Hand-over note after the visit to the sign makers' group

They need a three-axis CNC router for flat sheet. Their members cut letters and panels from plywood, MDF, acrylic and foam board, one shift a day, mostly light cuts. We expect to sell 300 a year.

What they asked for:
- Work area 1200 x 2400 mm, for sheets of 1220 x 2440. It must cut right through a sheet, and stock 170 mm high must pass under the cutter.
- 6 m/min over the table and 2.5 m/min up and down.
- 200 N sideways at the cutter, along or across the table, and 150 kg spread over the table.
- Their cutters have 6 mm shanks and go in ER20 collets. They want at least 20,000 rpm.
- Their clamps use M8 T-bolts for 10 mm slots (DIN 650).
- Floor space 3.3 x 2.0 m with everything moving, and no cabinet beside it. Work surface no higher than 800 mm.
- No more than 600 kg, for their forklifts. Floors are out of level by up to 15 mm.
- 230 V single phase from a 25 A socket, rated input 3,200 W. Jobs come as G-code over USB from their own computer.
- Fine dust everywhere.
- Safety to IEC 60204-1: a main switch that can be padlocked, and an emergency stop at the operator's end. Releasing the stop must restart nothing. The spindle must stand still within 10 s, and the head must not sink when the power fails.

Our own side is as usual for machine builders: welding, sheet metal, machining, painting and assembly in house. Outside we have foundries, extruders, moulders, forges, platers, circuit board makers and the motion-part catalogues.

## Design

**What the cutter asks of the machine**

The hardest case is 200 N at the tip with the head at the table's edge, 610 mm from the middle. A 6 mm cutter then needs 200 N x 3 mm = 0.6 N m. A 1.5 kW spindle gives just 0.6 N m at 24,000 rpm, so I take 2.2 kW, which gives 0.87. It is water-cooled, because a fan would blow dust about the work.

**The gantry moves, not the table**

A 2400 mm table that moves 2400 mm sweeps 4.8 m, and the floor allows 3.3 m. So the sheet lies still and a gantry travels 2430 mm over it. The head travels 1220 mm across and 200 mm up and down.

**One screw under the table**

A rack on each side would push at both uprights. But a 4.5 N m stepper on a 40 mm pinion stalls at 225 N, so each side would need a reducer, and the two motors must keep in step. One ball screw in the middle needs one motor and no synchronising.

The screw is 25 mm thick and 2600 mm long, which permits 15.1 x 10^7 x 21.5 / 2600² = 480 rpm, four fifths of its critical speed. A 10 mm lead would need 600 rpm at 6 m/min, so the lead is 20 mm: 300 rpm, or 350 at the 7 m/min I allow. At stall it gives 2π x 4.5 x 0.9 / 0.02 = 1270 N, and about 630 N at speed. The need is about 420 N: 200 for the cut, 170 to accelerate some 100 kg of gantry and the screw's own inertia at 1 m/s², and 50 for drag.

The price is yaw. With 200 N at the table's edge, the bushes, 124 mm apart on each rail, take 200 x 610 / 124 / 2 = 490 N each. If the motor stalls there, they take 3.1 kN, an estimated 1.4 times their static rating. One crash can so dent them. That stays open: before release they must stand at least 1.4 times as far apart, or give way to stronger ones.

**A bed that lets the tie through**

The nut pushes a cross tie that joins both uprights below the table, so the bed stands on the base only at its ends. The gap is 50 mm high and the tie 40, which leaves 5 mm above and below.

The side beams, 60 x 100 x 4 tube, therefore span about 2.7 m. Half the gantry's weight, 490 N, bends one by 490 x 2710³ / (48 x 210,000 x 1.63 x 10^6) = 0.6 mm. Rail ledges and table bearers are welded to the same beams, so rail and table sink together. Seven bearers carry the table. With 150 kg on it, each bends about 0.2 mm.

Base and bed are welded from S235 tube, with walls of 3 and 4 mm. Welding pulls the frame, so the rails stand on solid pads that are milled, with a shoulder, after welding. The screw's bearing seats and the motor pad are also cut then. On this axis I use supported 20 mm shafts: their bushes can turn about the shaft, so a slightly twisted seat does not load them. Profile rails would carry more but would not forgive that.

**Uprights, beam and head**

Each upright is an A356 sand casting, open toward the table, with 8 mm walls. Six hundred a year do not justify a die of that size, and sand asks only for draft, radii and stock on the milled faces. The beam sits 70 mm behind the bushes' middle, which offsets part of the head's overhang.

The beam is a 6063 extrusion of 80 x 160 mm. Its channel takes the X screw, whose supports hold the axis 28 mm off their seat. On a flat front the 36 mm nut would push the saddle out to at least 46 mm; sunk, the screw lets it stand at 30, the height of the rail blocks. Two size 20 profile rails lie 104 mm apart. At the lowest position 200 N acts 324 mm below their middle, so the lower rail takes 200 x (324 + 52) / 104 = 720 N on two blocks. A 20 x 10 screw with the same stepper gives 840 N at speed.

The Z axis has size 15 rails and a 16 x 5 screw with a 2.2 N m stepper: 1240 N at speed, against 134 N of head. The short lead also holds the head without a brake. Its weight, less 19 N of drag, turns the screw back with 115 x 5 / 2π x 0.9 = 82 N mm. Detent, preload and bearings hold about 240. A 20 mm lead would give 329 and let the head sink.

After a stop the cutter runs on for some 7 s, so it must not turn bare. A ring clamped on the spindle carries a skirt of bristles, 130 mm across, that ends 6 mm above the cutter's tip. A stiff cup that low would strike the sheet; bristles yield to it, and with the head up 170 mm still passes. To change the cutter, one loosens the ring and pushes it up 90 mm.

Saddle, slider, plates, clamp and nut housings are milled from 6061, since each has bores or seats that must be true to one another.

**A table for T-bolts and spoiled cuts**

Seven extruded planks, 200 mm wide, give fourteen slots at 100 mm. At 5.8 km a year they earn their own die. Thirteen PVC strips, 6 mm thick, lie between the slots. The cutter reaches 5 mm into them. The machine skims them itself, all but the outer 31 mm at each side, which lie beyond the sheet.

**Electrics, cables and water inside the base**

A closed box fills the left front bay, with a sealed door and a fan that blows in filtered air, so dust is kept out of the seams. It holds the inverter, the 48 V and 24 V supplies, three stepper drivers and the control board. The stop button opens a contactor that feeds the inverter and the motor supply. Only the key switch closes it again.

Both switches stand on a post of folded sheet before the front cover, 650 mm above the floor. In the front panel they would sit at 405, and 600 is the usual least. The post ends 18 mm below the work surface, so the head passes over it. Their cables reach it through two grommets in the front panel.

Cables and hoses run through a drag chain under the table, inside the cross tie, out of the left upright, and through a second chain on the beam. A pump in a 25 litre tub drives the water. The tub slides out at the rear for filling.

Spindle, bristle skirt, rails, screws, bearings, motors, chains, bellows and switches are bought.

**Order of assembly and service**

The frame is welded, milled and painted. Rails and bushes go on, then the tie and the uprights. The dowelled beam sets the uprights' spacing. Only then are they screwed to the bushes, and the tie is shimmed by 0.5 to 1.5 mm. Screws and their supports go in as finished sets. Head, electrics, cables, panels, table and switch post follow. The bellows peel off for greasing, and the Z nut is oiled through a pipe beside the spindle.

**Check against the brief**

Area: met, 1220 x 2430 mm; a full sheet lies on strips that span 1288 x 2400 mm, and overhangs them by 20 mm at each end. Cutting through: met, by 5 mm, in sheets under 20 mm thick with a cutter that stands 25 mm out of its nut; on a 20 mm sheet the nut would touch at that depth, so there it goes less deep. Stock height: met, 195 mm under the cutter. Speeds: met by calculation, 7 and 3 m/min. Side force: the drives meet it; how far the tip gives is to be tested. The Z plate alone gives an estimated 0.06 mm. Table load: met; with gantry and table the side beams bear an estimated 40 N/mm² at most, of S235's 235, and sag another 0.6 mm under it. Spindle speed and collet: met, 24,000 rpm and ER20. T-slots: met in size, 10 mm wide with 18 x 7 mm below for bolt heads of 15 x 6; the pull that their 4 mm lips bear must be calculated.

Floor space: met, 3.03 x 1.76 m over the stop button, motor and end boxes; drawing out the tub and opening the door take more. Surface height: met, 706 mm, or 733 with the feet right out. Those 27 mm also meet the floor's 15. Mass: not yet shown: the pieces add up to some 561 kg and the water brings 25 more, which leaves 14 for the parts still to be added; the first machine must be weighed with them. Supply: rated 3,200 W; the current, an estimated 23 A, is to be measured. G-code over USB: not yet shown; the board has the USB lead, but its firmware must be chosen and tried with their jobs.

Padlocking and no restart: met, by the hole in the main switch's handle and by the contactor, which waits for the key. Stop button at the operator's end: met, 650 mm above the floor. Spindle stop: 1400 J at 200 W gives 7 s, to be tested. Head without power: met by calculation, to be tested.

Missed: the main switch sits 374 mm above the floor, below the usual 600. Before release it must go up to at least 600 mm, clear of the gantry and inside the 3.3 x 2.0 m. Its housing there, and the way of the mains cord up to it and back to the electrics, have still to be worked out.

Other weak spots: the moving gantry has no guard. Before release it must get pressure-sensitive bumpers, front and rear, that open the contactor and halt the control board, as the stop button does; they are to be sized in the risk assessment and tried on the first machine. The skirt round the cutter yields to a hand as well as to the sheet, so whether it guards enough is to be judged and tried with them. A 20 mm sheet, cut through, pushes its 113 mm bristles up by 19 mm, and those in front can then bend back an estimated 55 mm, where the turning nut is only 43 mm away; so a deeper ring with shorter bristles must take its place before the trial. The model still has the main switch in its low place, and lacks the bumpers and that ring. The Y rails and screw have only wipers and the table above them against dust. Brush strips that part for the brackets and the tie must be added along the bed's open sides, and tried in dust. The tub has no cooler: if a fifth of 2.2 kW goes into 25 litres, the water warms 15 K in an hour, so a radiator for those 440 W must be added to the return hose, and long heavy cuts are to be tested.

design.py (build123d, millimetres) builds the pieces and their assembly, and ends with product, the parts list, where each made piece names the folder of its shop programs. Part 1 of 5:

FILE: design.py
"""Three-axis moving-gantry CNC router, work area 1200 x 2400."""

import math
from collections import namedtuple

from build123d import *


# ---------------------------------------------------------------- sizes

# Base
WIDTH, LENGTH = 1400, 2750
TUBE_W, TUBE_H, LOWER_H = 50, 80, 70
TUBE_WALL = 3
LOWER_Z, BAY_H = 80, 300
BAY_Z = LOWER_Z + LOWER_H + BAY_H / 2
FRAME_TOP = BAY_Z + BAY_H / 2 + TUBE_H
FRAME_X = (WIDTH - TUBE_W) / 2
LONG_L, END_L = LENGTH - 2 * TUBE_H, WIDTH - 2 * TUBE_W
BAY_PITCH = (LENGTH - TUBE_H) / 3
BAY_L = BAY_PITCH - TUBE_H
BAYS = [LENGTH / 2 + k * BAY_PITCH for k in (-1, 0, 1)]
PAD_H, JAM_H, FOOT_T, CAP_T = 5, 8, 20, 3  # leveller's pad and lock nut, foot plate and tube caps
LEG_Z = PAD_H + JAM_H + FOOT_T
LEG_L = FRAME_TOP - CAP_T - LEG_Z
SHEET = 1.2
RIVET_HOLE, RIVET_HEAD_T, CLINCH_HOLE, STANDOFF_D = 7, 1, 5.4, 4.2  # M5 rivet nuts, M4 clinch nuts and M3 standoffs
PANEL_INSET, PANEL_FLANGE, PANEL_H = 3, 34, BAY_H - 2 * RIVET_HEAD_T  # the flanges spring onto the rivet nuts
SIDE_PANEL_L, FRONT_PANEL_L = BAY_L - 4, END_L - 4
SIDE_SCREWS, FRONT_SCREWS = (-250, 250), (-430, 0, 430)  # along a panel's flanges
STOP_X, KEY_X, SWITCH_Z, SWITCH_HOLE = -590, -528, 650, 22.3  # IEC 60947-5-1 panel holes
SWITCH_Y, PANEL_WAY_Z, PANEL_WAY_D, PANEL_WAY_BORE = -88, 405, 14, 8  # the switch post's face, and the cables' grommets in the front panel
SWITCH_POST_X, SWITCH_POST_Z, SWITCH_POST_D = (STOP_X + KEY_X) / 2, 380, -RIVET_HEAD_T - SWITCH_Y
SWITCH_POST_W, SWITCH_POST_H, SWITCH_POST_FLANGE = 126, 308, 20
SWITCH_POST_STEP = (140, 51)  # above this height the post is only this deep, to clear the front cover

# Bed and table
SUPPORT_W, SUPPORT_H = 40, 50
BLOCK_L, FRONT_BLOCK_W, REAR_BLOCK_W = 200, 120, 50  # solid under the Y bearings; their buffers set the stroke over the strips
BLOCK_SEAT = 2  # depth of the bearings' milled seats
BED_Z = FRAME_TOP + SUPPORT_H
SIDE_W, SIDE_H, LEDGE_W, LEDGE_H = 60, 100, 70, 20
RAIL_PAD_W, RAIL_PAD_T = 50, 10
RIB_H = 2.5  # the shoulder that each rail is pushed against
BED_WALL, BED_CAP_T = 4, 5  # each as thick as its screws
LEDGE_X, SIDE_X = (WIDTH - LEDGE_W) / 2, (WIDTH - SIDE_W) / 2 - LEDGE_W
BED_TOP = BED_Z + SIDE_H
BEARER_W, BEARER_H, BEARER_PITCH, BEARERS = 60, 30, 410, 7
BEARER_L = 2 * SIDE_X - SIDE_W
PLANKS, PLANK_W, PLANK_H, PLANK_L, PLANK_WALL = 7, 200, 20, LENGTH + 20, 2.5
SLOT_PITCH, SLOT_MOUTH, SLOT_W, SLOT_LIP, SLOT_DEPTH = 100, 10, 18, 4, 11  # DIN 650 slot 10, for M8 T-bolts
PLANK_CAP_T = 2
STRIP_W, STRIP_T, STRIP_L, STRIP_Y = 88, 6, 2400, 15
TABLE_Z = BED_TOP + PLANK_H
COVER_T, COVER_SCREW_X, COVER_SCREW_Z = 1.5, 558, 610
SPACER_L = 25
COVER_Y = -BED_CAP_T - SPACER_L - COVER_T
COVER_LINE = [(-14, 78), (COVER_Y, 45), (COVER_Y, -48), (-18, -85), (-1, -85)]  # y, and z from the screws
COVER_L = WIDTH + 1

# Y guides: SBR20 supported shafts with long SBR20LUU blocks
SBR_X, SBR_Z = 675, BED_Z + LEDGE_H + RAIL_PAD_T
SBR_D, SBR_FOOT, SBR_FOOT_T, SBR_CENTRE, SBR_TOP = 20, 45, 5, 27, 50
SBR_ROWS, SBR_PITCH, SBR_COUNT, SBR_BLOCK_L, SBR_BLOCK_HOLES = 30, 196, 14, 96, (35, 70)
RAIL_PAD_L = SBR_PITCH * SBR_COUNT / 2  # each rail's pad is two bars end to end
Y_BLOCK_SPAN = 124

# Gantry; an upright's outline is y from the middle of its foot and z from its lower edge
GANTRY_Y = 1620
UPRIGHT_X, UPRIGHT_Z, UPRIGHT_W, UPRIGHT_H, UPRIGHT_WALL = 720, 535, 75, 410, 8
FOOT_L, NECK_Y = 220, 10
UPRIGHT_LINE = [(-80, 0), (70, 0), (FOOT_L / 2, 55), (FOOT_L / 2, UPRIGHT_H), (NECK_Y, UPRIGHT_H), (NECK_Y, 300),
                (-FOOT_L / 2, 185), (-FOOT_L / 2, 45)]
UPRIGHT_HOLLOW = [(-52, 8), (52, 8), (52, 36), (84, 62), (84, 122), (102, 150), (102, 346), (18, 346), (18, 297),
                  (-102, 182), (-102, 150), (-84, 122), (-84, 62), (-52, 36)]
UPRIGHT_WINDOW = [(18, 355), (102, 355), (102, 392), (18, 392)]
OUTER_DRAFT, POCKET_DRAFT, CAST_R, CAST_STOCK = 1, 1.5, 4, 4
TIE_W, TIE_H, TIE_WALL, TIE_PLATE_L, TIE_PLATE_T, TIE_BOLTS = 100, 40, 4, 160, 10, 134
SHIM_T = 1  # picked from 0.5 to 1.5, so that the welded tie suits the dowelled beam
TIE_Z, TIE_L = UPRIGHT_Z + TIE_H / 2, 2 * (UPRIGHT_X - SHIM_T - TIE_PLATE_T)
WAY_L, WAY_H, WAY_Z = 80, 20, 24  # cable way through tie plate and left upright
BRACKET_W, BRACKET_H, BRACKET_T = 75, 90, 12
BRACKET_Z = SBR_Z + SBR_TOP + BRACKET_T
BRACKET_BOLTS, BRACKET_DROP = (192, 44), 50  # bolt pattern, and its middle under the bracket's top
BEAM_L, BEAM_D, BEAM_H, BEAM_WALL, BEAM_SEAT = 1620, 80, 160, 6, 12
BEAM_Y, BEAM_Z = GANTRY_Y + FOOT_L / 2 - BEAM_D, UPRIGHT_Z + UPRIGHT_H + BEAM_H / 2
CHANNEL_H, CHANNEL_D, LAND_H = 74, 33, 66  # the X screw's channel, and the land for its supports
BEAM_BOLTS = [(x, y) for x in (18, 50) for y in (23, 61)]  # from the upright's inner face and the beam's front
BEAM_DOWELS = [(10, 42), (58, 42)]
PLATE_T, END_PLATE_Y = 12, -41  # end plates of both upper axes; the beam's reach forward to this y
BRIDGE_X, BRIDGE_T, BRIDGE_D, BRIDGE_H, BRIDGE_SCREWS = 696, 16, 20, 140, 124
DOG_T, DOG_D, DOG_H, DOG_SPAN, DOG_SCREWS = 20, 28, 58, 122, 38  # the saddle's stop dogs
BOX_X, BOX_Y, BOX_D, BOX_Z = 733, BEAM_Y - 44, 128, 925
BOX_H = BEAM_Z + BEAM_H / 2 + SHEET - BOX_Z
BOX_L = {1: 115, -1: 177}
BOX_SCREW_X, BOX_SCREW_Z = 764, 935
BOX_GLAND, BOX_WAY, ROOF_WAY = (-880, BEAM_Y + 14), (-868, BEAM_Y + 65), (-862, BEAM_Y + 45)  # x and y of the X motor's lead, and of the other cables
FLOOR_WINDOW, ROOF_WINDOW, BOX_TAB_Y = (72, 20, 8), (72, 64, 8), 24
CABLE_COVER_L, CABLE_COVER_W, CABLE_COVER_H = 168, 78, 30
GUIDE_Y, GUIDE_W, GUIDE_LIP, GUIDE_PITCH = BEAM_Y - 42.5, 54.5, 10, 340

# Head
HEAD_X = -28
HEAD_W, Z_BASE_D, Z_BASE_H, Z_CHANNEL_W, Z_CHANNEL_D = 156, 50, 373, 80, 35
Z_BASE_Z = 962
SADDLE_H, SADDLE_T, SADDLE_NECK, SADDLE_STEP = 150, 15, 136, 5
SLIDER_W, SLIDER_H, SLIDER_T, BOSS_W, BOSS_H, BOSS_T = 144, 133, 12, 116, 80, 14
SLIDER_Z, Z_BLOCKS, Z_NUT_RISE = 1025, (32, 102), 40
CLAMP_W, CLAMP_H, CLAMP_Z, CLAMP_REACH, CLAMP_GAP = 136, 70, 975, 58, 2
CLAMP_EAR, CLAMP_R, CLAMP_SCREWS, CLAMP_BOLTS = 34, 59, (117, 36), (96, 50)
Z_PLATE_H, Z_PLATE_T = SLIDER_Z + BOSS_H - CLAMP_Z, 20
Z_PLATE_SCREWS, Z_PLATE_RISE = (96, 24), 44
THROUGH_BOLTS, THROUGH_RISE, THROUGH_SEAT = 56, 9, 7  # two bolts tie clamp, plate and slider where they overlap
OIL_X, OIL_Y, OIL_D, OIL_H, OIL_BORE = 50, 13, 10, 64, 3
OIL_LINE_X, OIL_LINE_D, OIL_LINE_BORE, OIL_SEAL = 29, 4, 2.5, 1.5
Z_END_W, Z_END_Y = HEAD_W - 2 * SHEET, -49
# the hood's outline: y from the Z base's front, z from its lower end
HOOD_LINE = [(146, 441), (146, 469), (117, 488), (-15, 488), (-52, 460), (-52, 356)]
CHEEK_LINE = [(0, -PLATE_T), (0, Z_BASE_H), (52, Z_BASE_H), (52, 409)]
HOOD_Y, HOOD_TOP, CHEEK_LIP, CONDUIT_Y = HOOD_LINE[-1][0], HOOD_LINE[2][1], 8, 75
SPINDLE_D, SPINDLE_L, SPINDLE_Z, NOSE_L, NUT_DROP, CUTTER_OUT = 100, 222, 833, 13, 64, 25
GUARD_D, GUARD_SKIRT_T, GUARD_RING, GUARD_RISE = 130, 5, (30, 46), 6  # the bristles end this far above the cutter's tip

# Profile rails
Rail = namedtuple("Rail", "w h length count screw hole head sink top gap block_w block_l holes deep span")
X_RAIL = Rail(20, 17.5, 1390, 23, 5, 6, 9.5, 8.5, 30, 4.6, 44, 77.5, (36, 32), 6, 104)
Z_RAIL = Rail(15, 15, 370, 6, 4, 4.5, 7.5, 5.3, 28, 4.3, 34, 61.4, (26, 26), 5, 104)
RAIL_PITCH = 60
SADDLE_Y = BEAM_Y - X_RAIL.top - SADDLE_T
Z_BASE_Y = SADDLE_Y - Z_BASE_D
SLIDER_Y = Z_BASE_Y - Z_RAIL.top - SLIDER_T - BOSS_T
Z_PLATE_Y = SLIDER_Y - Z_PLATE_T
SPINDLE_Y = Z_PLATE_Y - CLAMP_REACH

# Drives; z runs along a screw from its shoulder at the fixed support
Motor = namedtuple("Motor", "side length pitch screw hole flange pilot shaft reach rear")
Nut = namedtuple("Nut", "d length flange_d flange_t flats circle screw angle")
Ends = namedtuple("Ends", "journal plain thread drive drive_l tail tail_l groove")
Support = namedtuple("Support", "w h centre shoulder boss_w fixed_l free_l holes rows screw sink thrust radial")
Drive = namedtuple("Drive", "d lead length nut ends support motor coupling housing")
NEMA34 = Motor(86, 80, 69.6, 6, 6.5, 9, 73, 14, 37, 20)
NEMA23 = Motor(56.4, 82, 47.14, 4, 5.1, 5, 38.1, 8, 21, 14)
Y_DRIVE = Drive(25, 20, 2600, Nut(47, 57, 74, 12, 56, 60, 6, 30), Ends(20, 38, 15, 17, 25, 20, 16, 19),
                Support(88, 60, 34, 50, 52, 35, 26, 70, 19, 8, 8.5, (42, 12), (42, 12)), NEMA34, (40, 50), (100, 37, 29, 46))
X_DRIVE = Drive(20, 10, 1446, Nut(36, 54, 58, 10, 44, 47, 6, 45), Ends(15, 28, 12, 12, 20, 15, 13, 14.3),
                Support(70, 48, 28, 38, 40, 27, 20, 54, 15, 6, 6.5, (32, 9), (32, 9)), NEMA34, (40, 50), (58, 35, 23, 44))
Z_DRIVE = Drive(16, 5, 288, Nut(28, 50, 48, 10, 40, 38, 5, 45), Ends(12, 25, 14, 10, 15, 10, 11, 9.6),
                Support(60, 43, 25, 32.5, 34, 24, 20, 46, 13, 6, 1.5, (28, 8), (26, 8)), NEMA23, (30, 35), (52, 38, 20, 40))
DRIVES = {"Y": Y_DRIVE, "X": X_DRIVE, "Z": Z_DRIVE}
SHAFT_GAP = 4
Y_SCREW_Z, BLOCK_SEAT_W = BED_Z - BLOCK_SEAT + Y_DRIVE.support.centre, Y_DRIVE.support.w + 0.1
X_SCREW_Y = CHANNEL_D - X_DRIVE.support.centre
Z_SCREW_Y = Z_CHANNEL_D - Z_DRIVE.support.centre
HOUSING_SCREWS = {"Y": (8, 76, 24), "X": (6, 46, 28), "Z": (5, 38, 24)}  # thread, pitch across and along
MOTOR_PAD_W, MOTOR_PAD_H, MOTOR_PAD_T, MOTOR_PAD_Z, MOTOR_PAD_BOLTS, MOTOR_PAD_DOWELS = 120, 60, 16, 541, (60, 22), 84
SEAT_W, SEAT_L, SEAT_UP, SEAT_DOWN, SEAT_FOOT, SEAT_BORE = 100, 64, 46, 94, 22, 50
Buffer = namedtuple("Buffer", "d h stud")
Y_BUFFER, X_BUFFER, Z_BUFFER = Buffer(25, 25, 6), Buffer(15, 15, 4), Buffer(20, 20, 6)  # a crash squeezes one by 3 at most
Y_BUFFER_X, X_BUFFER_Z, X_SWITCH_Z, Z_BUFFER_AT, Z_SWITCH_AT = 75, -20, 23, (-18, -29), (28, -34)
HOME_D, HOME_L, HOME_X, HOME_Y = 12, 35, -460, FRONT_BLOCK_W + Y_BUFFER.h + 5
LEAD_PLUG_D, LEAD_PLUG_L = 10, 40
HOME_GAP = 4.5  # set by the thread; the switches are sure of 6.5

# Drag chains 18 x 56
CHAIN_W, CHAIN_H, CHAIN_WALL, CHAIN_PITCH, CHAIN_LINKS, CHAIN_SCREWS = 64, 25, 3.5, 44, 15, 24
X_CHAIN_Y, X_CHAIN_X, X_CHAIN_TOP, X_CHAIN_R = ROOF_WAY[1], -700, 1385, 100
X_CHAIN_INSET = 60  # the moving end lies under the hood, so that the loop is still whole at the right stop
X_CHAIN_END = HEAD_X + HEAD_W / 2 - X_CHAIN_INSET
CHEEK_SCREWS = [(117, 448), (136, 448)]
TRAY_X, TRAY_W, TRAY_H, TRAY_T, TRAY_Z, TRAY_LAP = -380, 80, 25, 3, LOWER_Z + LOWER_H, 10
Y_CHAIN_Y, Y_CHAIN_TOP, Y_CHAIN_END = 1335, 408, -74  # the loop stays on its tray at both ends of the stroke
HANGER_T, HANGER_WEB, HANGER_SCREWS = 3, 42, [(66, -25), (66, 25)]
HANGER_FOOT, HANGER_RELIEF = 36, 20
TRAY_EARTH_Y, HANGER_EARTH_AT = 1050, (HANGER_WEB, -25, -70)
SHELF_L, SHELF_LIP, TUB = 650, 60, (200, 600, 250)  # the tub slides out through the open rear to be filled
SHELF_Y = LENGTH - SHELF_L / 2
FLOW_SWITCH_Z = 35

# Electrics box; the units lie on its back wall, x toward the machine's front, y up and z toward the door
CASE_X, CASE_L, CASE_T, CASE_INSIDE, CASE_SCREWS = -500, BAY_L - 10, 2, 184, 220
PACKING_T = 3  # picked from 1 to 5, so that the box suits the welded bay
CASE_H, CASE_Z = PANEL_H - PACKING_T, BAY_Z - PACKING_T / 2
CASE_LIP, ROOF_LIP, HINGE_LIP, SWITCH_LIP = 22, 20, 40, 110
DOOR_H, DOOR_FLANGE, DOOR_FACE = BAY_H - 6, 12, WIDTH / 2 + CASE_X - CASE_T
SEAL_W, SEAL_T = 12, 18  # soft foam, squeezed by a third
HINGE_W, HINGE_T, HINGE_HOLES, HINGE_PITCH, HINGE_X = 40, 4, 25, 180, 1 - BAY_L / 2
LOCK_D, LOCK_FLATS, LOCK_L, LOCK_CAM, LOCK_LAP, LOCK_NUT_T = 19, 16, 16, 35, 8, 3
MAIN_SWITCH_AT, MAIN_SWITCH_W, MAIN_SWITCH_SCREWS, MAIN_SWITCH_DEEP = (348, 75), 64, 48, 50
UNITS = {"rail": (185, 60), "filter": (345, 84), "board": (-215, 82), "48 V": (195, -64), "inverter": (-20, 0)}
DRIVERS = {"X": (-150, -50), "Y": (-215, -50), "Z": (-280, -50)}
EARS = {"rail": 224, "filter": 75, "inverter": 160, "driver": 143, "flow switch": 30}
ON_RAIL = {"breaker": 86, "24 V": 38, "fuses": -4, "terminals": -38, "contactor": -82}
FAN, FAN_HOLES, FAN_AT, VENT_AT = 120, 105, (72, 80), (-72, 80)
GLANDS = [(y, z) for y in (-20, -60, -100) for z in (36, 68, 100, 132)][2:]
FRONT_GLANDS = [(20, z) for z in (26, 57, 88)]
BOARD_L, BOARD_W, BOARD_T, BOARD_R, STANDOFF_H = 160, 90, 1.6, 3, 10
BOARD_POSTS = [(x, y) for x in (-75, 75) for y in (-40, 40)] + [(-8, -28), (-8, 28), (-72, 16)]
BOARD_PLUGS = {"supply": (58, -38), "X driver": (34, -38), "Y driver": (8, -38), "Z driver": (-18, -38),
               "spindle": (-50, -38), "stop": (60, 38), "X home": (40, 38), "Y home": (18, 38), "Z home": (-20, 38),
               "probe": (-39, 38), "coolant": (-56, 38), "USB": (-68, 0)}

# Metric coarse threads and screws
PITCH = {3: 0.5, 4: 0.7, 5: 0.8, 6: 1, 8: 1.25, 10: 1.5, 12: 1, 16: 2}  # M12 is the home switches' fine thread
CORE = {3: 2.5, 4: 3.3, 5: 4.2, 6: 5, 8: 6.8, 10: 8.5, 12: 11, 16: 14}
CLEAR = {3: 3.4, 4: 4.5, 5: 5.5, 6: 6.6, 8: 9, 10: 11}
HEAD = {3: 5.5, 4: 7, 5: 8.5, 6: 10, 8: 13, 10: 16}
COUNTERBORE = {3: 6, 4: 8, 5: 9.5, 6: 11, 8: 14.5, 10: 17.5}
KEY = {3: 2.5, 4: 3, 5: 4, 6: 5, 8: 6, 10: 8}
DOWEL_D, DOWEL_L, LEAD_IN = 6, 16, 0.5

RIGHT, LEFT, BACK, FRONT, UP, DOWN = (1, 0, 0), (-1, 0, 0), (0, 1, 0), (0, -1, 0), (0, 0, 1), (0, 0, -1)
SIDES = (1, -1)
LOW = (Align.CENTER, Align.CENTER, Align.MIN)

# ---------------------------------------------------------------- features

Bore = namedtuple("Bore", "kind at along d depth through sink", defaults=(True, 0))
Section = namedtuple("Section", "axis w h wall length")


def row(pitch, count=2, middle=0):
    return [middle + pitch * (k - (count - 1) / 2) for k in range(count)]


def grid(across, along, middle=(0, 0)):
    return [(u, v) for u in row(across, 2, middle[0]) for v in row(along, 2, middle[1])]


def plain(points, along, d, depth, through=True):
    return [Bore("plain", p, along, d, depth, through) for p in points]


def tapped(points, along, thread, depth, through=False):
    return [Bore("tapped", p, along, thread, depth, through) for p in points]


def reamed(points, along, depth, through=False):
    return [Bore("reamed", p, along, DOWEL_D, depth, through) for p in points]


def counterbored(points, along, thread, depth, sink):
    return [Bore("counterbored", p, along, thread, depth, True, sink) for p in points]


def countersunk(points, along, thread, depth):
    return [Bore("countersunk", p, along, thread, depth) for p in points]


def drill(holes):
    """Cuts a list of holes from the part that is being built."""
    cutters = []
    for kind, at, along, d, depth, through, sink in holes:
        steps = [(d, 0), (d, depth)]
        if kind == "tapped" and not through:
            steps += [(CORE[d], depth), (CORE[d], depth + 3 * PITCH[d])]
        elif kind == "counterbored":
            steps = [(COUNTERBORE[d], 0), (COUNTERBORE[d], sink), (CLEAR[d], sink), (CLEAR[d], depth)]
        elif kind == "countersunk":
            steps = [(2.24 * d, 0), (CLEAR[d], 1.12 * d - CLEAR[d] / 2), (CLEAR[d], depth)]
        outline = Wire.make_polygon([(0, 0, 0), *[(w / 2, 0, z) for w, z in steps], (0, 0, steps[-1][1])])
        cutters.append(Plane(at, z_dir=along) * Solid.revolve(Face(outline), 360, Axis.Z))
    add(cutters, mode=Mode.SUBTRACT)


def block(x, y, z, mode=Mode.ADD):
    """A box; each size is (from, to), or a width about zero."""
    spans = [sorted(s) if isinstance(s, tuple) else (-s / 2, s / 2) for s in (x, y, z)]
    with Locations(tuple((a + b) / 2 for a, b in spans)):
        Box(*[b - a for a, b in spans], mode=mode)


def rod(d, z0, z1, mode=Mode.ADD):
    with Locations((0, 0, min(z0, z1))):
        Cylinder(d / 2, abs(z1 - z0), align=LOW, mode=mode)


def hexagon(flats, z0, z1, mode=Mode.ADD):
    with BuildSketch(Plane.XY.offset(z0)) as outline:
        RegularPolygon(flats / 2, 6, major_radius=False)
    extrude(outline.sketch, z1 - z0, mode=mode)


def turned(*steps, mode=Mode.ADD):
    """Revolves an outline of (diameter, z) about z."""
    with BuildPart(mode=Mode.PRIVATE) as solid:
        with BuildSketch(Plane.XZ):
            Polygon(*[(d / 2, z) for d, z in steps], align=None)
        revolve(axis=Axis.Z)
    add(solid.part, mode=mode)


def bore(d, z0, z1):
    """A through bore with a lead-in at both ends."""
    mouth = d + 2 * LEAD_IN
    turned((0, z0), (mouth, z0), (d, z0 + LEAD_IN), (d, z1 - LEAD_IN), (mouth, z1), (0, z1), mode=Mode.SUBTRACT)


def folded(line, t):
    """The section of a sheet that lies to the left of a line, bent at each corner with an inner radius of t."""
    points = [Vector(p) for p in line]
    ways = [(b - a).normalized() for a, b in zip(points, points[1:])]
    normals = [Vector(-w.Y, w.X) for w in (ways[0], *ways, ways[-1])]
    others = [p + (a + b) * t / (1 + a.dot(b)) for p, a, b in zip(points, normals, normals[1:])]
    with BuildSketch() as section:
        Polygon(*points, *others[::-1], align=None)
        for k in range(1, len(points) - 1):
            radii = (2 * t, t) if ways[k - 1].cross(ways[k]).Z > 0 else (t, 2 * t)
            for corner, radius in zip((points[k], others[k]), radii):
                fillet(section.vertices().sort_by_distance(corner)[0], radius)
    return section.sketch


def tube(section, holes=()):
    """A length of rectangular steel tube about its middle."""
    with BuildPart() as piece:
        with BuildSketch({"X": Plane.YZ, "Y": Plane.ZX, "Z": Plane.XY}[section.axis]):
            RectangleRounded(section.w, section.h, section.wall + 1)
            RectangleRounded(section.w - 2 * section.wall, section.h - 2 * section.wall, 1, mode=Mode.SUBTRACT)
        extrude(amount=section.length / 2, both=True)
        if holes:
            drill(holes)
    return piece.part


def plate(w, h, t, radius, holes=()):
    with BuildPart() as piece:
        with BuildSketch():
            RectangleRounded(w, h, radius)
        extrude(amount=t)
        if holes:
            drill(holes)
    return piece.part


def motor_face(drive):
    """Where the motor's flange lies on the drive's axis."""
    return -(drive.ends.plain + drive.ends.thread + drive.ends.drive_l + SHAFT_GAP + drive.motor.reach)


def support_places(drive):
    """Across and along the drive's axis: the four screws of the fixed support, then the two of the floating one."""
    s = drive.support
    return grid(s.holes, s.rows, (0, -drive.ends.plain / 2)) + [(u, drive.length + s.radial[1] / 2) for u in row(s.holes)]


X_SHOULDER = -BEAM_L / 2 - PLATE_T - motor_face(X_DRIVE)
Y_SHOULDER = LENGTH + MOTOR_PAD_T + SEAT_L + motor_face(Y_DRIVE)
Z_SHOULDER = Z_BASE_H + PLATE_T + motor_face(Z_DRIVE)

# ---------------------------------------------------------------- base and bed


def support_taps(places, block_y):
    return tapped([(u, Y_SHOULDER - v - block_y, SUPPORT_H / 2 - BLOCK_SEAT) for u, v in places], DOWN, Y_DRIVE.support.screw, 16)


LEG = Section("Z", TUBE_W, TUBE_H, TUBE_WALL, LEG_L)
POST = Section("Z", TUBE_W, TUBE_H, TUBE_WALL, BAY_H)
UPPER_LONG = Section("Y", TUBE_H, TUBE_W, TUBE_WALL, LONG_L)
LOWER_LONG = Section("Y", LOWER_H, TUBE_W, TUBE_WALL, LONG_L)
UPPER_END = Section("X", TUBE_W, TUBE_H, TUBE_WALL, END_L)
LOWER_END = Section("X", TUBE_W, LOWER_H, TUBE_WALL, END_L)
BED_SUPPORT = Section("X", SUPPORT_W, SUPPORT_H, TUBE_WALL, (WIDTH - BLOCK_L) / 2 - CAP_T)
SIDE_BEAM = Section("Y", SIDE_H, SIDE_W, BED_WALL, LENGTH)
RAIL_LEDGE = Section("Y", LEDGE_H, LEDGE_W, TUBE_WALL, LENGTH)
BEARER = Section("X", BEARER_W, BEARER_H, BED_WALL, BEARER_L)
CROSS_TIE = Section("X", TIE_W, TIE_H, TIE_WALL, TIE_L)

LONG_SCREWS = [bay + y for bay in row(BAY_PITCH, 3) for y in SIDE_SCREWS]
POST_HOLES = plain([(0, TUBE_H / 2, 0)], FRONT, 5, TUBE_WALL)  # weld vent
HINGE_POST_HOLES = plain([(-TUBE_W / 2, HINGE_HOLES / 2 - HINGE_X - BAY_PITCH / 2, z) for at in row(HINGE_PITCH) for z in row(HINGE_HOLES, 2, at)],
                         RIGHT, RIVET_HOLE, TUBE_WALL)
UPPER_LONG_HOLES = plain([(0, y, -TUBE_H / 2) for y in LONG_SCREWS], UP, RIVET_HOLE, TUBE_WALL)
LOWER_LONG_HOLES = plain([(0, y, LOWER_H / 2) for y in LONG_SCREWS], DOWN, RIVET_HOLE, TUBE_WALL)
SWITCH_POST_SCREWS = grid(SWITCH_POST_W + 22, 34)  # from the post's middle and the tube's middle
UPPER_END_HOLES = (plain([(x, 0, -TUBE_H / 2) for x in FRONT_SCREWS], UP, RIVET_HOLE, TUBE_WALL)
                   + plain([(SWITCH_POST_X + x, -TUBE_W / 2, z) for x, z in SWITCH_POST_SCREWS], BACK, RIVET_HOLE, TUBE_WALL))
LOWER_END_HOLES = plain([(x, 0, LOWER_H / 2) for x in FRONT_SCREWS], DOWN, RIVET_HOLE, TUBE_WALL)
FRONT_BLOCK_HOLES = (tapped([(x, FRONT_BLOCK_W / 2, 0) for x in row(2 * Y_BUFFER_X)], FRONT, Y_BUFFER.stud, 12)
                     + support_taps(support_places(Y_DRIVE)[4:], FRONT_BLOCK_W / 2))  # BF20
REAR_BLOCK_HOLES = (tapped([(x, -REAR_BLOCK_W / 2, 0) for x in row(2 * Y_BUFFER_X)], BACK, Y_BUFFER.stud, 12)
                    + support_taps(support_places(Y_DRIVE)[:4], LENGTH - REAR_BLOCK_W / 2))  # BK20
SIDE_BEAM_HOLES = [Bore("plain", (s * SIDE_W / 2, 138 - LENGTH / 2, 28), (-s, 0, 0), 6, BED_WALL) for s in SIDES]  # weld vents
RAIL_SCREWS = [(x, y) for x in row(SBR_ROWS) for y in row(SBR_PITCH, SBR_COUNT)]
RAIL_PAD_HOLES = tapped([(x, y - RAIL_PAD_L / 2, RAIL_PAD_T) for x, y in RAIL_SCREWS if y > 0], DOWN, 5, RAIL_PAD_T, True)
RAIL_LEDGE_HOLES = plain([(SBR_X - LEDGE_X + x, y, LEDGE_H / 2) for x, y in RAIL_SCREWS], DOWN, 8, TUBE_WALL)  # room for the tap
BEARER_HOLES = tapped([(x, 0, BEARER_H / 2) for x in row(SLOT_PITCH, 2 * PLANKS - 2)], DOWN, 4, BED_WALL, True)
FOOT_HOLES = tapped([(0, 0, FOOT_T)], DOWN, 16, FOOT_T, True)
BED_CAP_HOLES = tapped([(COVER_SCREW_X - SIDE_X, COVER_SCREW_Z - BED_Z, BED_CAP_T / 2)], DOWN, 5, BED_CAP_T, True)
MOTOR_PAD_HOLES = (tapped([(x, y, MOTOR_PAD_T) for x, y in grid(*MOTOR_PAD_BOLTS)], DOWN, 8, 10)
                   + reamed([(x, 0, MOTOR_PAD_T) for x in row(MOTOR_PAD_DOWELS)], DOWN, DOWEL_L / 2))
SWITCH_BRACKET_HOLES = plain([(0, HOME_Y - TUBE_W, 0)], DOWN, HOME_D + 0.5, CAP_T)
TRAY_L = LENGTH - TUBE_W + TRAY_LAP
TRAY_Y = LENGTH - TRAY_L / 2
TRAY_NUT_HOLES = plain([(Y_CHAIN_Y + CHAIN_PITCH / 2 - TRAY_Y, y, 0) for y in row(CHAIN_SCREWS)], UP, CLINCH_HOLE, TRAY_T)
TRAY_EARTH_HOLES = plain([(TRAY_EARTH_Y - TRAY_Y, 0, TRAY_T)], DOWN, CLEAR[4], TRAY_T)
TRAY_HOLES = TRAY_NUT_HOLES + TRAY_EARTH_HOLES
SHELF_W = TRAY_X - TRAY_W / 2 + END_L / 2 + TRAY_LAP
SHELF_HOLES = plain([(0, TRAY_T - SHELF_L / 2, z) for z in row(EARS["flow switch"], 2, FLOW_SWITCH_Z)], FRONT, CLINCH_HOLE, TRAY_T)


def make_leg():
    return tube(LEG)


def make_post():
    return tube(POST, POST_HOLES)


def make_hinge_post():
    return tube(POST, HINGE_POST_HOLES)


def make_upper_long_tube():
    return tube(UPPER_LONG, UPPER_LONG_HOLES)


def make_lower_long_tube():
    return tube(LOWER_LONG, LOWER_LONG_HOLES)


def make_upper_end_tube():
    return tube(UPPER_END, UPPER_END_HOLES)


def make_lower_end_tube():
    return tube(LOWER_END, LOWER_END_HOLES)


def make_bed_support():
    return tube(BED_SUPPORT)


def bearing_block(width, holes):
    """Its seat is milled in the welded frame, and holds the support on the motor's axis."""
    with BuildPart() as bar:
        Box(BLOCK_L, width, SUPPORT_H)
        block(BLOCK_SEAT_W, width, (SUPPORT_H / 2 - BLOCK_SEAT, SUPPORT_H / 2), Mode.SUBTRACT)
        drill(holes)
    return bar.part


def make_front_bearing_block():
    return bearing_block(FRONT_BLOCK_W, FRONT_BLOCK_HOLES)


def make_rear_bearing_block():
    return bearing_block(REAR_BLOCK_W, REAR_BLOCK_HOLES)


def make_side_beam():
    return tube(SIDE_BEAM, SIDE_BEAM_HOLES)


def make_rail_ledge():
    return tube(RAIL_LEDGE, RAIL_LEDGE_HOLES)


def make_rail_pad():
    """All pads are milled in one set-up of the welded frame, with a shoulder for the rail's foot."""
    with BuildPart() as pad:
        block(RAIL_PAD_W, RAIL_PAD_L, (0, RAIL_PAD_T))
        block((-RAIL_PAD_W / 2, -SBR_FOOT / 2), RAIL_PAD_L, (0, RAIL_PAD_T + RIB_H))
        drill(RAIL_PAD_HOLES)
    return pad.part


def make_bearer():
    return tube(BEARER, BEARER_HOLES)


def make_foot_plate():
    return plate(TUBE_W, TUBE_H, FOOT_T, TUBE_WALL + 1, FOOT_HOLES)


def make_leg_cap():
    return plate(TUBE_W, TUBE_H, CAP_T, TUBE_WALL + 1)


def make_support_cap():
    return plate(SUPPORT_W, SUPPORT_H, CAP_T, TUBE_WALL + 1)


def make_motor_pad():
    """Faced, tapped and reamed in the welded frame, from the rear bearing's seat."""
    with BuildPart() as pad:
        block(MOTOR_PAD_W, MOTOR_PAD_H, (0, MOTOR_PAD_T))
        drill(MOTOR_PAD_HOLES)
    return pad.part


def make_bed_cap():
    """Closes a side beam and its ledge; its lug takes a screw of the front cover."""
    inner, outer, lug = -SIDE_W / 2, SIDE_W / 2 + LEDGE_W, COVER_SCREW_X - SIDE_X - 12
    step = SBR_Z - BED_Z
    with BuildPart() as cap:
        with BuildSketch() as outline:
            Polygon((lug, 0), (outer, 0), (outer, step), (-inner, step), (-inner, SIDE_H), (inner, SIDE_H),
                    (inner, SIDE_H / 2), (lug, SIDE_H / 2), align=None)
            fillet(outline.vertices(), BED_WALL + 1)
        extrude(amount=BED_CAP_T / 2, both=True)
        drill(BED_CAP_HOLES)
    return cap.part


def make_switch_bracket():
    with BuildPart() as bracket:
        extrude(Plane.YZ * folded([(HOME_Y - TUBE_W + 16, 0), (0, 0), (0, -30)], CAP_T), 15, both=True)
        drill(SWITCH_BRACKET_HOLES)
    return bracket.part


def make_chain_tray():
    with BuildPart() as tray:
        block(TRAY_L, TRAY_W, (0, TRAY_H))
        block(TRAY_L, TRAY_W - 2 * TRAY_T, (TRAY_T, TRAY_H), Mode.SUBTRACT)
        drill(TRAY_HOLES)
    return tray.part


def make_tub_shelf():
    """Flat to the rear edge of the frame; its front lip stops the tub and carries the flow switch."""
    half = SHELF_L / 2
    with BuildPart() as shelf:
        extrude(Plane.YZ * folded([(-half, SHELF_LIP), (-half, 0), (half, 0)], TRAY_T), SHELF_W / 2, both=True)
        block((-SHELF_W / 2, TRAY_LAP + 2 - SHELF_W / 2), (half - TUBE_H - 2, half), (0, TRAY_T), Mode.SUBTRACT)  # clears the leg
        drill(SHELF_HOLES)
    return shelf.part


def panel(length):
    """A pan with its face on y = 0 and four flanges behind it."""
    half, relief = PANEL_H / 2, 2.5 * SHEET
    with BuildPart() as pan:
        extrude(Plane.YZ * folded([(PANEL_FLANGE, half), (0, half), (0, -half), (PANEL_FLANGE, -half)], SHEET), length / 2 - relief, both=True)
        extrude(folded([(-length / 2, 15), (-length / 2, 0), (length / 2, 0), (length / 2, 15)], SHEET), half - relief, both=True)
    return pan.part


def flange_holes(places):
    return [Bore("plain", (x, TUBE_W / 2 - PANEL_INSET, s * (PANEL_H / 2 - SHEET)), (0, 0, s), 6, SHEET) for s in SIDES for x in places]


def make_side_panel():
    with BuildPart() as side:
        add(panel(SIDE_PANEL_L))
        drill(flange_holes(SIDE_SCREWS))
    return side.part


def make_front_panel():
    with BuildPart() as front:
        add(panel(FRONT_PANEL_L))
        drill(flange_holes(FRONT_SCREWS) + plain([(x, 0, PANEL_WAY_Z - BAY_Z) for x in (STOP_X, KEY_X)], BACK, PANEL_WAY_D, SHEET))
    return front.part


SWITCH_POST_HOLES = plain([(x, SWITCH_POST_D - SHEET, FRAME_TOP - TUBE_H / 2 - SWITCH_POST_Z + z) for x, z in SWITCH_POST_SCREWS], BACK, 6, SHEET)


def make_switch_post():
    """Carries the stop button and the key switch; its face lies on y = 0, and it is open to the rear."""
    half, relief, seat = SWITCH_POST_W / 2, 2.5 * SHEET, SWITCH_POST_D - SHEET
    edge, switch_z, (step, depth) = half + SWITCH_POST_FLANGE, SWITCH_Z - SWITCH_POST_Z, SWITCH_POST_STEP
    with BuildPart() as post:
        extrude(Plane.XY.offset(relief) * folded([(-edge, seat), (-half, seat), (-half, 0), (half, 0), (half, seat), (edge, seat)], SHEET),
                SWITCH_POST_H - 2 * relief, UP)
        extrude(Plane.YZ * folded([(depth, SWITCH_POST_H), (0, SWITCH_POST_H), (0, 0), (SWITCH_POST_D, 0)], SHEET), half - relief, both=True)
        block(2 * SWITCH_POST_W, (depth, SWITCH_POST_D + 1), (step, SWITCH_POST_H), Mode.SUBTRACT)
        drill(SWITCH_POST_HOLES + plain([(x - SWITCH_POST_X, 0, switch_z) for x in (STOP_X, KEY_X)], BACK, SWITCH_HOLE, SHEET))
        with Locations((KEY_X - SWITCH_POST_X, 0, switch_z)):
            block(3.2, (0, SHEET), (0, 13), Mode.SUBTRACT)  # notch for the key switch's lug
    return post.part


COVER_HOLES = plain([(s * COVER_SCREW_X, COVER_Y, 0) for s in SIDES], BACK, 6, COVER_T)


def make_front_cover():
    with BuildPart() as cover:
        extrude(Plane.YZ * folded(COVER_LINE, COVER_T), COVER_L / 2, both=True)
        drill(COVER_HOLES)
    return cover.part


def make_cover_end():
    with BuildPart() as end:
        with BuildSketch() as outline:
            Polygon(*COVER_LINE, (COVER_LINE[-1][0], COVER_LINE[0][1]), align=None)
            fillet(outline.vertices(), 2 * COVER_T)
        extrude(amount=COVER_T / 2, both=True)
    return end.part


# ---------------------------------------------------------------- table

# The screws lie in the floors of the T-slots, where a key reaches them between the strips; the two outermost slots overhang and take none.
SLOT_FLOOR = PLANK_H - SLOT_DEPTH
PLANK_HOLES = countersunk([(x, y, SLOT_FLOOR) for x in row(SLOT_PITCH) for y in row(BEARER_PITCH, BEARERS)], DOWN, 4, SLOT_FLOOR)


def plank_outline():
    with BuildSketch() as outline:
        Rectangle(PLANK_W - 0.4, PLANK_H, align=(Align.CENTER, Align.MIN))
        with Locations(*[(x, SLOT_FLOOR) for x in row(SLOT_PITCH)]):
            Rectangle(SLOT_MOUTH, SLOT_DEPTH, align=(Align.CENTER, Align.MIN), mode=Mode.SUBTRACT)
            Rectangle(SLOT_W, SLOT_DEPTH - SLOT_LIP, align=(Align.CENTER, Align.MIN), mode=Mode.SUBTRACT)
        fillet(outline.vertices(), 0.5)
    return outline.sketch


def plank_section():
    """Four chambers, and a solid foot for the screws under each T-slot."""
    with BuildSketch() as chambers:
        with Locations((0, PLANK_H / 2)):
            Rectangle(PLANK_W - 6, PLANK_H - 2 * PLANK_WALL)
            Rectangle(PLANK_WALL, PLANK_H, mode=Mode.SUBTRACT)
        with Locations(*[(x, PLANK_H) for x in row(SLOT_PITCH)]):
            Rectangle(SLOT_W + 2 * PLANK_WALL, 2 * (SLOT_DEPTH + PLANK_WALL), mode=Mode.SUBTRACT)
            Rectangle(SLOT_MOUTH, 2 * PLANK_H, mode=Mode.SUBTRACT)
        fillet(chambers.vertices(), 1.5)
    with BuildSketch() as section:
        add(plank_outline())
        add(chambers.sketch, mode=Mode.SUBTRACT)
    return section.sketch


def make_plank():
    with BuildPart() as plank:
        extrude(Plane.XZ * plank_section(), PLANK_L / 2, both=True)
        drill(PLANK_HOLES)
    return plank.part


def make_plank_cap():
    with BuildPart() as cap:
        extrude(plank_outline(), PLANK_CAP_T)
    return cap.part


def make_table_strip():
    with BuildPart() as strip:
        Box(STRIP_W, STRIP_L, STRIP_T)
    return strip.part


# ---------------------------------------------------------------- gantry

BEAM_SETBACK = BEAM_Y - GANTRY_Y
BRACKET_RISE = BRACKET_Z - BRACKET_DROP - UPRIGHT_Z
SPOT_Y = BOX_Y + SHEET + SPACER_L - GANTRY_Y  # spot face under the end box's spacer


def upright_holes(side):
    inward, spot = (side, 0, 0), (side * (BOX_SCREW_X - UPRIGHT_X), BOX_SCREW_Z - UPRIGHT_Z)
    return (tapped([(0, y, z) for y, z in grid(*BRACKET_BOLTS, (0, BRACKET_RISE))], inward, 8, 16)
            + reamed([(0, y, BRACKET_RISE) for y in row(BRACKET_BOLTS[0])], inward, DOWEL_L / 2)
            + tapped([(0, y, TIE_H / 2) for y in row(TIE_BOLTS)], inward, 10, 22)
            + tapped([(side * x, BEAM_SETBACK + y, UPRIGHT_H) for x, y in BEAM_BOLTS], DOWN, 10, 21, True)
            + reamed([(side * x, BEAM_SETBACK + y, UPRIGHT_H) for x, y in BEAM_DOWELS], DOWN, DOWEL_L - BEAM_WALL)
            + [Bore("spot face", (spot[0], NECK_Y, spot[1]), BACK, 12, SPOT_Y - NECK_Y, False)]
            + tapped([(spot[0], SPOT_Y, spot[1])], BACK, 5, 11))


def drafted(line, depth, draft, radius):
    """An outline drawn outward from the parting, narrowing with its draft, its far edges rounded."""
    with BuildPart() as solid:
        with BuildSketch(Plane.YZ.offset(-CAST_STOCK)) as outline:
            Polygon(*line, align=None)
            fillet([v for v in outline.vertices() if v.Y < UPRIGHT_H], 2 * CAST_R)
        extrude(amount=depth + CAST_STOCK, taper=draft)
        fillet([e for e in solid.edges().group_by(Axis.X)[-1] if e.center().Z < UPRIGHT_H], radius)
    return solid.part


def upright_blank():
    return drafted([(y, z + CAST_STOCK * (z == UPRIGHT_H)) for y, z in UPRIGHT_LINE], UPRIGHT_W, OUTER_DRAFT, 2)


def upright_pocket(line):
    return drafted(line, UPRIGHT_W - UPRIGHT_WALL, POCKET_DRAFT, CAST_R)


def machined_upright(side):
    """A casting that is open toward the table; its inner face and its top are milled."""
    with BuildPart() as upright:
        add(upright_blank())
        add([upright_pocket(UPRIGHT_HOLLOW), upright_pocket(UPRIGHT_WINDOW)], mode=Mode.SUBTRACT)
        block((0, 2 * UPRIGHT_W), 2 * FOOT_L, (-CAST_STOCK, UPRIGHT_H), Mode.INTERSECT)
        if side < 0:
            mirror(about=Plane.YZ, mode=Mode.REPLACE)
        drill(upright_holes(side))
    return upright.part


def make_right_upright():
    return machined_upright(1)


def cable_way():
    with BuildSketch(Plane.YZ) as way:
        with Locations((0, WAY_Z)):
            SlotOverall(WAY_L, WAY_H)
    return way.sketch


def make_left_upright():
    with BuildPart() as upright:
        add(machined_upright(-1))
        extrude(cable_way(), -UPRIGHT_W, mode=Mode.SUBTRACT)
    return upright.part


BRACKET_BLOCK_HOLES = counterbored([(x, y, 0) for at in row(Y_BLOCK_SPAN) for x, y in grid(*SBR_BLOCK_HOLES, (SBR_X - UPRIGHT_X, at))],
                                   DOWN, 6, BRACKET_T, 6.5)
BRACKET_BOLT_HOLES = countersunk([(-BRACKET_T, y, z) for y, z in grid(*BRACKET_BOLTS, (0, -BRACKET_DROP))], RIGHT, 8, BRACKET_T)
BRACKET_DOWEL_HOLES = reamed([(-BRACKET_T, y, -BRACKET_DROP) for y in row(BRACKET_BOLTS[0])], RIGHT, BRACKET_T, True)
BRACKET_HOLES = BRACKET_BLOCK_HOLES + BRACKET_BOLT_HOLES + BRACKET_DOWEL_HOLES


def make_block_bracket():
    with BuildPart() as bracket:
        block((-BRACKET_W, 0), FOOT_L, (-BRACKET_T, 0))
        block((-BRACKET_T, 0), FOOT_L, (-BRACKET_H, 0))
        drill(BRACKET_HOLES)
    return bracket.part


TIE_NUT_HOLES = counterbored([(x, y, -TIE_H / 2) for x, y in grid(*HOUSING_SCREWS["Y"][1:])], UP, 8, TIE_H, TIE_H - TIE_WALL)
TIE_HANGER_HOLES = tapped([(TRAY_X + x, y, -TIE_H / 2) for x, y in HANGER_SCREWS], UP, 4, TIE_WALL, True)
TIE_WINDOW, TIE_WINDOW_R = 76, 4
TIE_PLATE_HOLES = plain([(x, 0, TIE_PLATE_T) for x in row(TIE_BOLTS)], DOWN, CLEAR[10], TIE_PLATE_T)


def make_cross_tie():
    with BuildPart() as tie:
        add(tube(CROSS_TIE, TIE_NUT_HOLES + TIE_HANGER_HOLES))
        with BuildSketch():
            with Locations((TRAY_X, 0)):
                RectangleRounded(TIE_WINDOW, TIE_WINDOW, TIE_WINDOW_R)
        extrude(amount=-TIE_H / 2, mode=Mode.SUBTRACT)
    return tie.part


def tie_flange(t, spare=0):
    with BuildPart() as end:
        add(plate(TIE_PLATE_L, TIE_H, t, 5, TIE_PLATE_HOLES))
        with BuildSketch():
            with Locations((0, WAY_Z - TIE_H / 2 - 2)):
                SlotOverall(WAY_L + spare, WAY_H - 2 + spare)
        extrude(amount=t, mode=Mode.SUBTRACT)
    return end.part


def make_tie_plate():
    return tie_flange(TIE_PLATE_T)


def make_tie_shim():
    """Its thin edge stays back from the cables."""
    return tie_flange(SHIM_T, spare=8)


END_PLATE_SCREWS = [(BEAM_SEAT / 2, s * z) for s in SIDES for z in (52, 70)]
BEAM_FRONT_HOLES = (
    tapped([(x, 0, z) for z in row(X_RAIL.span) for x in row(RAIL_PITCH, X_RAIL.count)], BACK, X_RAIL.screw, BEAM_SEAT, True)
    + tapped([(x, 0, z) for x, z in grid(2 * BRIDGE_X + BRIDGE_T, BRIDGE_SCREWS)], BACK, 5, BEAM_SEAT, True)
    + tapped([(X_SHOULDER + v, CHANNEL_D, u) for u, v in support_places(X_DRIVE)], BACK, X_DRIVE.support.screw, BEAM_SEAT, True))
BEAM_BOLT_HOLES = counterbored([(s * (UPRIGHT_X + x), y, BEAM_H / 2) for s in SIDES for x, y in BEAM_BOLTS], DOWN, 10, BEAM_H, BEAM_H - BEAM_WALL)
BEAM_DOWEL_HOLES = reamed([(s * (UPRIGHT_X + x), y, -BEAM_H / 2) for s in SIDES for x, y in BEAM_DOWELS], UP, BEAM_WALL, True)
BEAM_STRIP_HOLES = [Bore("tapped", (x, BEAM_SEAT / 2, s * BEAM_H / 2), (0, 0, -s), 4, 9, False) for s in SIDES for x in row(GUIDE_PITCH, 5)]
BEAM_END_HOLES = [Bore("tapped", (s * BEAM_L / 2, y, z), (-s, 0, 0), 6, 15, False) for s in SIDES for y, z in END_PLATE_SCREWS]
BEAM_CHAIN_HOLES = tapped([(X_CHAIN_X + CHAIN_PITCH / 2, y, BEAM_H / 2) for y in row(CHAIN_SCREWS, 2, X_CHAIN_Y - BEAM_Y)], DOWN, 4, BEAM_WALL, True)
BEAM_HOLES = BEAM_FRONT_HOLES + BEAM_BOLT_HOLES + BEAM_DOWEL_HOLES + BEAM_STRIP_HOLES + BEAM_CHAIN_HOLES


def rail_edge(rail):
    """Where the inner side of each rail of a pair lies, against its shoulder."""
    return (rail.span - rail.w) / 2


def beam_section(stock=0):
    """Three chambers round the screw's channel, with stock on the rails' seats and shoulders and on the land."""
    rear, web = BEAM_D - BEAM_WALL, CHANNEL_H / 2 + BEAM_WALL
    with BuildSketch() as section:
        with Locations((BEAM_D, 0)):
            Rectangle(BEAM_D + stock, BEAM_H, align=(Align.MAX, Align.CENTER))
        fillet(section.vertices().group_by(Axis.X)[-1], 2)
        Rectangle(RIB_H, 2 * (rail_edge(X_RAIL) + stock), align=(Align.MAX, Align.CENTER))
        RectangleRounded(2 * (CHANNEL_D + 1), CHANNEL_H, 1, mode=Mode.SUBTRACT)
        with Locations((CHANNEL_D - stock, 0)):
            Rectangle(BEAM_WALL, LAND_H, align=(Align.MIN, Align.CENTER))
        with Locations((rear, 0)):
            RectangleRounded(rear - CHANNEL_D - BEAM_SEAT, CHANNEL_H, 2, align=(Align.MAX, Align.CENTER), mode=Mode.SUBTRACT)
        with Locations(*[(rear, s * (web + BEAM_H / 2 - BEAM_WALL) / 2) for s in SIDES]):
            RectangleRounded(rear - BEAM_SEAT, BEAM_H / 2 - BEAM_WALL - web, 2, align=(Align.MAX, Align.CENTER), mode=Mode.SUBTRACT)
    return section.sketch


def make_beam():
    with BuildPart() as beam:
        extrude(Plane.YZ * beam_section(), BEAM_L / 2, both=True)
        for s in SIDES:
            block((s * X_RAIL.length / 2, s * BEAM_L / 2), (-RIB_H, 0), BEAM_H, Mode.SUBTRACT)  # the shoulders end with the rails
        drill(BEAM_HOLES + BEAM_END_HOLES)
    return beam.part


def pilot(motor):
    return motor.pilot + 0.1


BOX_TOP_SCREWS, BOX_REAR_SCREWS = (-28, -10), (-60, 60)  # y from the beam's front, and z from its middle
END_PLATE_REAR = BOX_Y + BOX_D - SHEET - BEAM_Y
END_PLATE_BOLT_HOLES = plain([(y, z, PLATE_T) for y, z in END_PLATE_SCREWS], DOWN, CLEAR[6], PLATE_T)
SWITCH_WAY = (-10, 58)
END_PLATE_HOLES = (END_PLATE_BOLT_HOLES + plain([(*SWITCH_WAY, PLATE_T)], DOWN, 11, PLATE_T)
                   + tapped([(y, z, PLATE_T) for y, z in grid(NEMA34.pitch, NEMA34.pitch, (X_SCREW_Y, 0))], DOWN, NEMA34.screw, PLATE_T, True)
                   + tapped([(y, BEAM_H / 2, PLATE_T / 2) for y in BOX_TOP_SCREWS], FRONT, 4, 9)
                   + tapped([(END_PLATE_REAR, z, PLATE_T / 2) for z in BOX_REAR_SCREWS], LEFT, 4, 9))


def make_beam_end_plate():
    """NEMA 34 face; the left one carries the X motor."""
    with BuildPart() as end:
        block((END_PLATE_Y, END_PLATE_REAR), BEAM_H, (0, PLATE_T))
        fillet(end.edges().filter_by(Axis.Z), 2)
        with Locations((X_SCREW_Y, 0, 0)):
            bore(pilot(NEMA34), 0, PLATE_T)
        drill(END_PLATE_HOLES)
    return end.part


BRIDGE_NOTCH = (26, 8)
BRIDGE_BOLT_HOLES = counterbored([(0, -BRIDGE_D, z) for z in row(BRIDGE_SCREWS)], BACK, 5, BRIDGE_D, 8)
BRIDGE_HOLES = (BRIDGE_BOLT_HOLES + tapped([(BRIDGE_T / 2, -BRIDGE_D / 2, X_BUFFER_Z)], LEFT, X_BUFFER.stud, BRIDGE_T, True)
                + tapped([(BRIDGE_T / 2, -BRIDGE_D / 2, X_SWITCH_Z)], LEFT, HOME_D, BRIDGE_T, True))
DOG_HOLES = tapped([(0, -X_RAIL.top, z) for z in row(DOG_SCREWS)], BACK, 6, 11)


def screw_notch():
    with BuildSketch(Plane.YZ) as notch:
        RectangleRounded(2 * BRIDGE_NOTCH[1], BRIDGE_NOTCH[0], 6)
    return notch.sketch

def make_stop_bridge():
    """Spans the X screw, and carries a buffer and the home switch."""
    with BuildPart() as bridge:
        block(BRIDGE_T, (-BRIDGE_D, 0), BRIDGE_H)
        extrude(screw_notch(), BRIDGE_T / 2, both=True, mode=Mode.SUBTRACT)
        drill(BRIDGE_HOLES)
    return bridge.part


def make_stop_dog():
    """Stands behind the saddle between the X blocks, and takes the buffer's blow off their end caps."""
    with BuildPart() as dog:
        block(DOG_T, (-X_RAIL.top, DOG_D - X_RAIL.top), DOG_H)
        extrude(screw_notch(), DOG_T / 2, both=True, mode=Mode.SUBTRACT)
        drill(DOG_HOLES)
    return dog.part


def nut_screws(nut):
    turn = math.radians(nut.angle)
    return grid(nut.circle * math.cos(turn), nut.circle * math.sin(turn))


def housing_holes(axis):
    drive, (thread, across, along) = DRIVES[axis], HOUSING_SCREWS[axis]
    _, foot, _, length = drive.housing
    return (tapped([(x, y, -length / 2) for x, y in nut_screws(drive.nut)], UP, drive.nut.screw, 15)
            + tapped([(x, -foot, z) for x, z in grid(across, along)], BACK, thread, 2 * thread - 1))


def nut_housing(axis):
    drive = DRIVES[axis]
    width, foot, top, length = drive.housing
    with BuildPart() as housing:
        block(width, (-foot, top), length)
        bore(drive.nut.d + 0.1, -length / 2, length / 2)
        drill(housing_holes(axis))
    return housing.part


def make_y_nut_housing():
    return nut_housing("Y")


def make_x_nut_housing():
    return nut_housing("X")


def make_z_nut_housing():
    return nut_housing("Z")


SEAT_BOLT_HOLES = plain([(x, y, SEAT_L - SEAT_FOOT) for x, y in grid(*MOTOR_PAD_BOLTS, (0, MOTOR_PAD_Z - Y_SCREW_Z))], UP, CLEAR[8], SEAT_FOOT)
SEAT_KEY_HOLES = plain([(13, SEAT_UP, 23)], FRONT, 10, SEAT_UP - 15)  # for the screw that clamps the coupling on the motor's shaft
SEAT_DOWEL_HOLES = reamed([(x, MOTOR_PAD_Z - Y_SCREW_Z, SEAT_L - SEAT_FOOT) for x in row(MOTOR_PAD_DOWELS)], UP, SEAT_FOOT, True)
SEAT_HOLES = SEAT_BOLT_HOLES + SEAT_KEY_HOLES + tapped([(x, y, 0) for x, y in grid(NEMA34.pitch, NEMA34.pitch)], UP, NEMA34.screw, 14)
SEAT_PILOT_H = 3


def make_y_motor_seat():
    """NEMA 34 face on z = 0; two dowels put it on the screw's axis, and it shuts the coupling in."""
    with BuildPart() as seat:
        block(SEAT_W, 2 * SEAT_UP, (0, SEAT_L))
        block(SEAT_W, (-SEAT_DOWN, 0), (SEAT_L - SEAT_FOOT, SEAT_L))
        bore(SEAT_BORE, 0, SEAT_L)
        rod(pilot(NEMA34), 0, SEAT_PILOT_H, Mode.SUBTRACT)
        chamfer(seat.edges().filter_by(GeomType.CIRCLE).sort_by(Axis.Z)[0], LEAD_IN)
        drill(SEAT_HOLES + SEAT_DOWEL_HOLES)
    return seat.part


GUIDE_HOLES = plain([(x, BEAM_Y + BEAM_SEAT / 2 - GUIDE_Y, SHEET) for x in row(GUIDE_PITCH, 5)], DOWN, CLEAR[4], SHEET)


def make_guide_strip():
    """Its lip keeps the X bellows in; the notches clear the uprights."""
    with BuildPart() as strip:
        extrude(Plane.YZ * folded([(GUIDE_W, SHEET), (0, SHEET), (0, SHEET - GUIDE_LIP)], SHEET), BOX_X - 0.5, both=True)
        for s in SIDES:
            block((s * (UPRIGHT_X - 2), s * BOX_X), (GANTRY_Y + NECK_Y - GUIDE_Y - 2, GUIDE_W), (0, SHEET), Mode.SUBTRACT)
        drill(GUIDE_HOLES)
    return strip.part


def box_front_hole(side):
    return plain([(side * (BOX_SCREW_X - BOX_X), 0, BOX_SCREW_Z - BOX_Z)], BACK, CLEAR[5], SHEET)


def box_top_holes(side):
    return plain([(side * (BEAM_L / 2 + PLATE_T / 2 - BOX_X), BEAM_Y + y - BOX_Y, BOX_H) for y in BOX_TOP_SCREWS], DOWN, CLEAR[4], SHEET)


BOX_TAB_X = 11 - BOX_L[-1]
BOX_FLOOR_HOLES = plain([(BOX_TAB_X, BOX_TAB_Y, 0)], UP, 5, SHEET)
BOX_TAB_HOLES = plain([(BOX_TAB_X, BOX_TAB_Y, 2 * SHEET)], DOWN, CLINCH_HOLE, SHEET)
BOX_REAR_HOLES = plain([(BOX_X - (BEAM_L + PLATE_T) / 2, BOX_D, BEAM_Z + z - BOX_Z) for z in BOX_REAR_SCREWS], FRONT, 5, SHEET)


def end_box(side):
    """Top, front and floor of a beam's end box, from its inner front lower corner."""
    with BuildPart() as box:
        extrude(Plane.YZ * folded([(BOX_D, BOX_H), (0, BOX_H), (0, 0), (BOX_D, 0)], SHEET), side * BOX_L[side], RIGHT)
        block((0, side * (UPRIGHT_X + UPRIGHT_W + 2 - BOX_X)), (GANTRY_Y + NECK_Y - 2 - BOX_Y, BOX_D), (0, SHEET), Mode.SUBTRACT)
        drill(box_front_hole(side) + box_top_holes(side))
    return box.part


def make_right_box():
    return end_box(1)


def make_left_box():
    with BuildPart() as box:
        add(end_box(-1))
        drill(BOX_FLOOR_HOLES + plain([(BOX_GLAND[0] + BOX_X, BOX_GLAND[1] - BOX_Y, 0)], UP, 16.2, SHEET))
        for (x, y), z, window in ((BOX_WAY, 0, FLOOR_WINDOW), (ROOF_WAY, BOX_H - SHEET, ROOF_WINDOW)):
            with BuildSketch(Plane.XY.offset(z)):
                with Locations((x + BOX_X, y - BOX_Y)):
                    RectangleRounded(*window)
            extrude(amount=SHEET, mode=Mode.SUBTRACT)
    return box.part


def box_end(side):
    """End wall and rear wall of an end box."""
    line = [(side * BOX_L[side], SHEET), (side * BOX_L[side], BOX_D), (side * (BEAM_L / 2 - 10 - BOX_X), BOX_D)]
    with BuildPart() as end:
        extrude(Plane.XY.offset(SHEET) * folded(line[::side], SHEET), BOX_H - 2 * SHEET - 0.5, UP)
        chamfer(end.edges().filter_by(Axis.X).group_by(Axis.Y)[0], SHEET)
    return end.part


def make_right_box_end():
    return box_end(1)
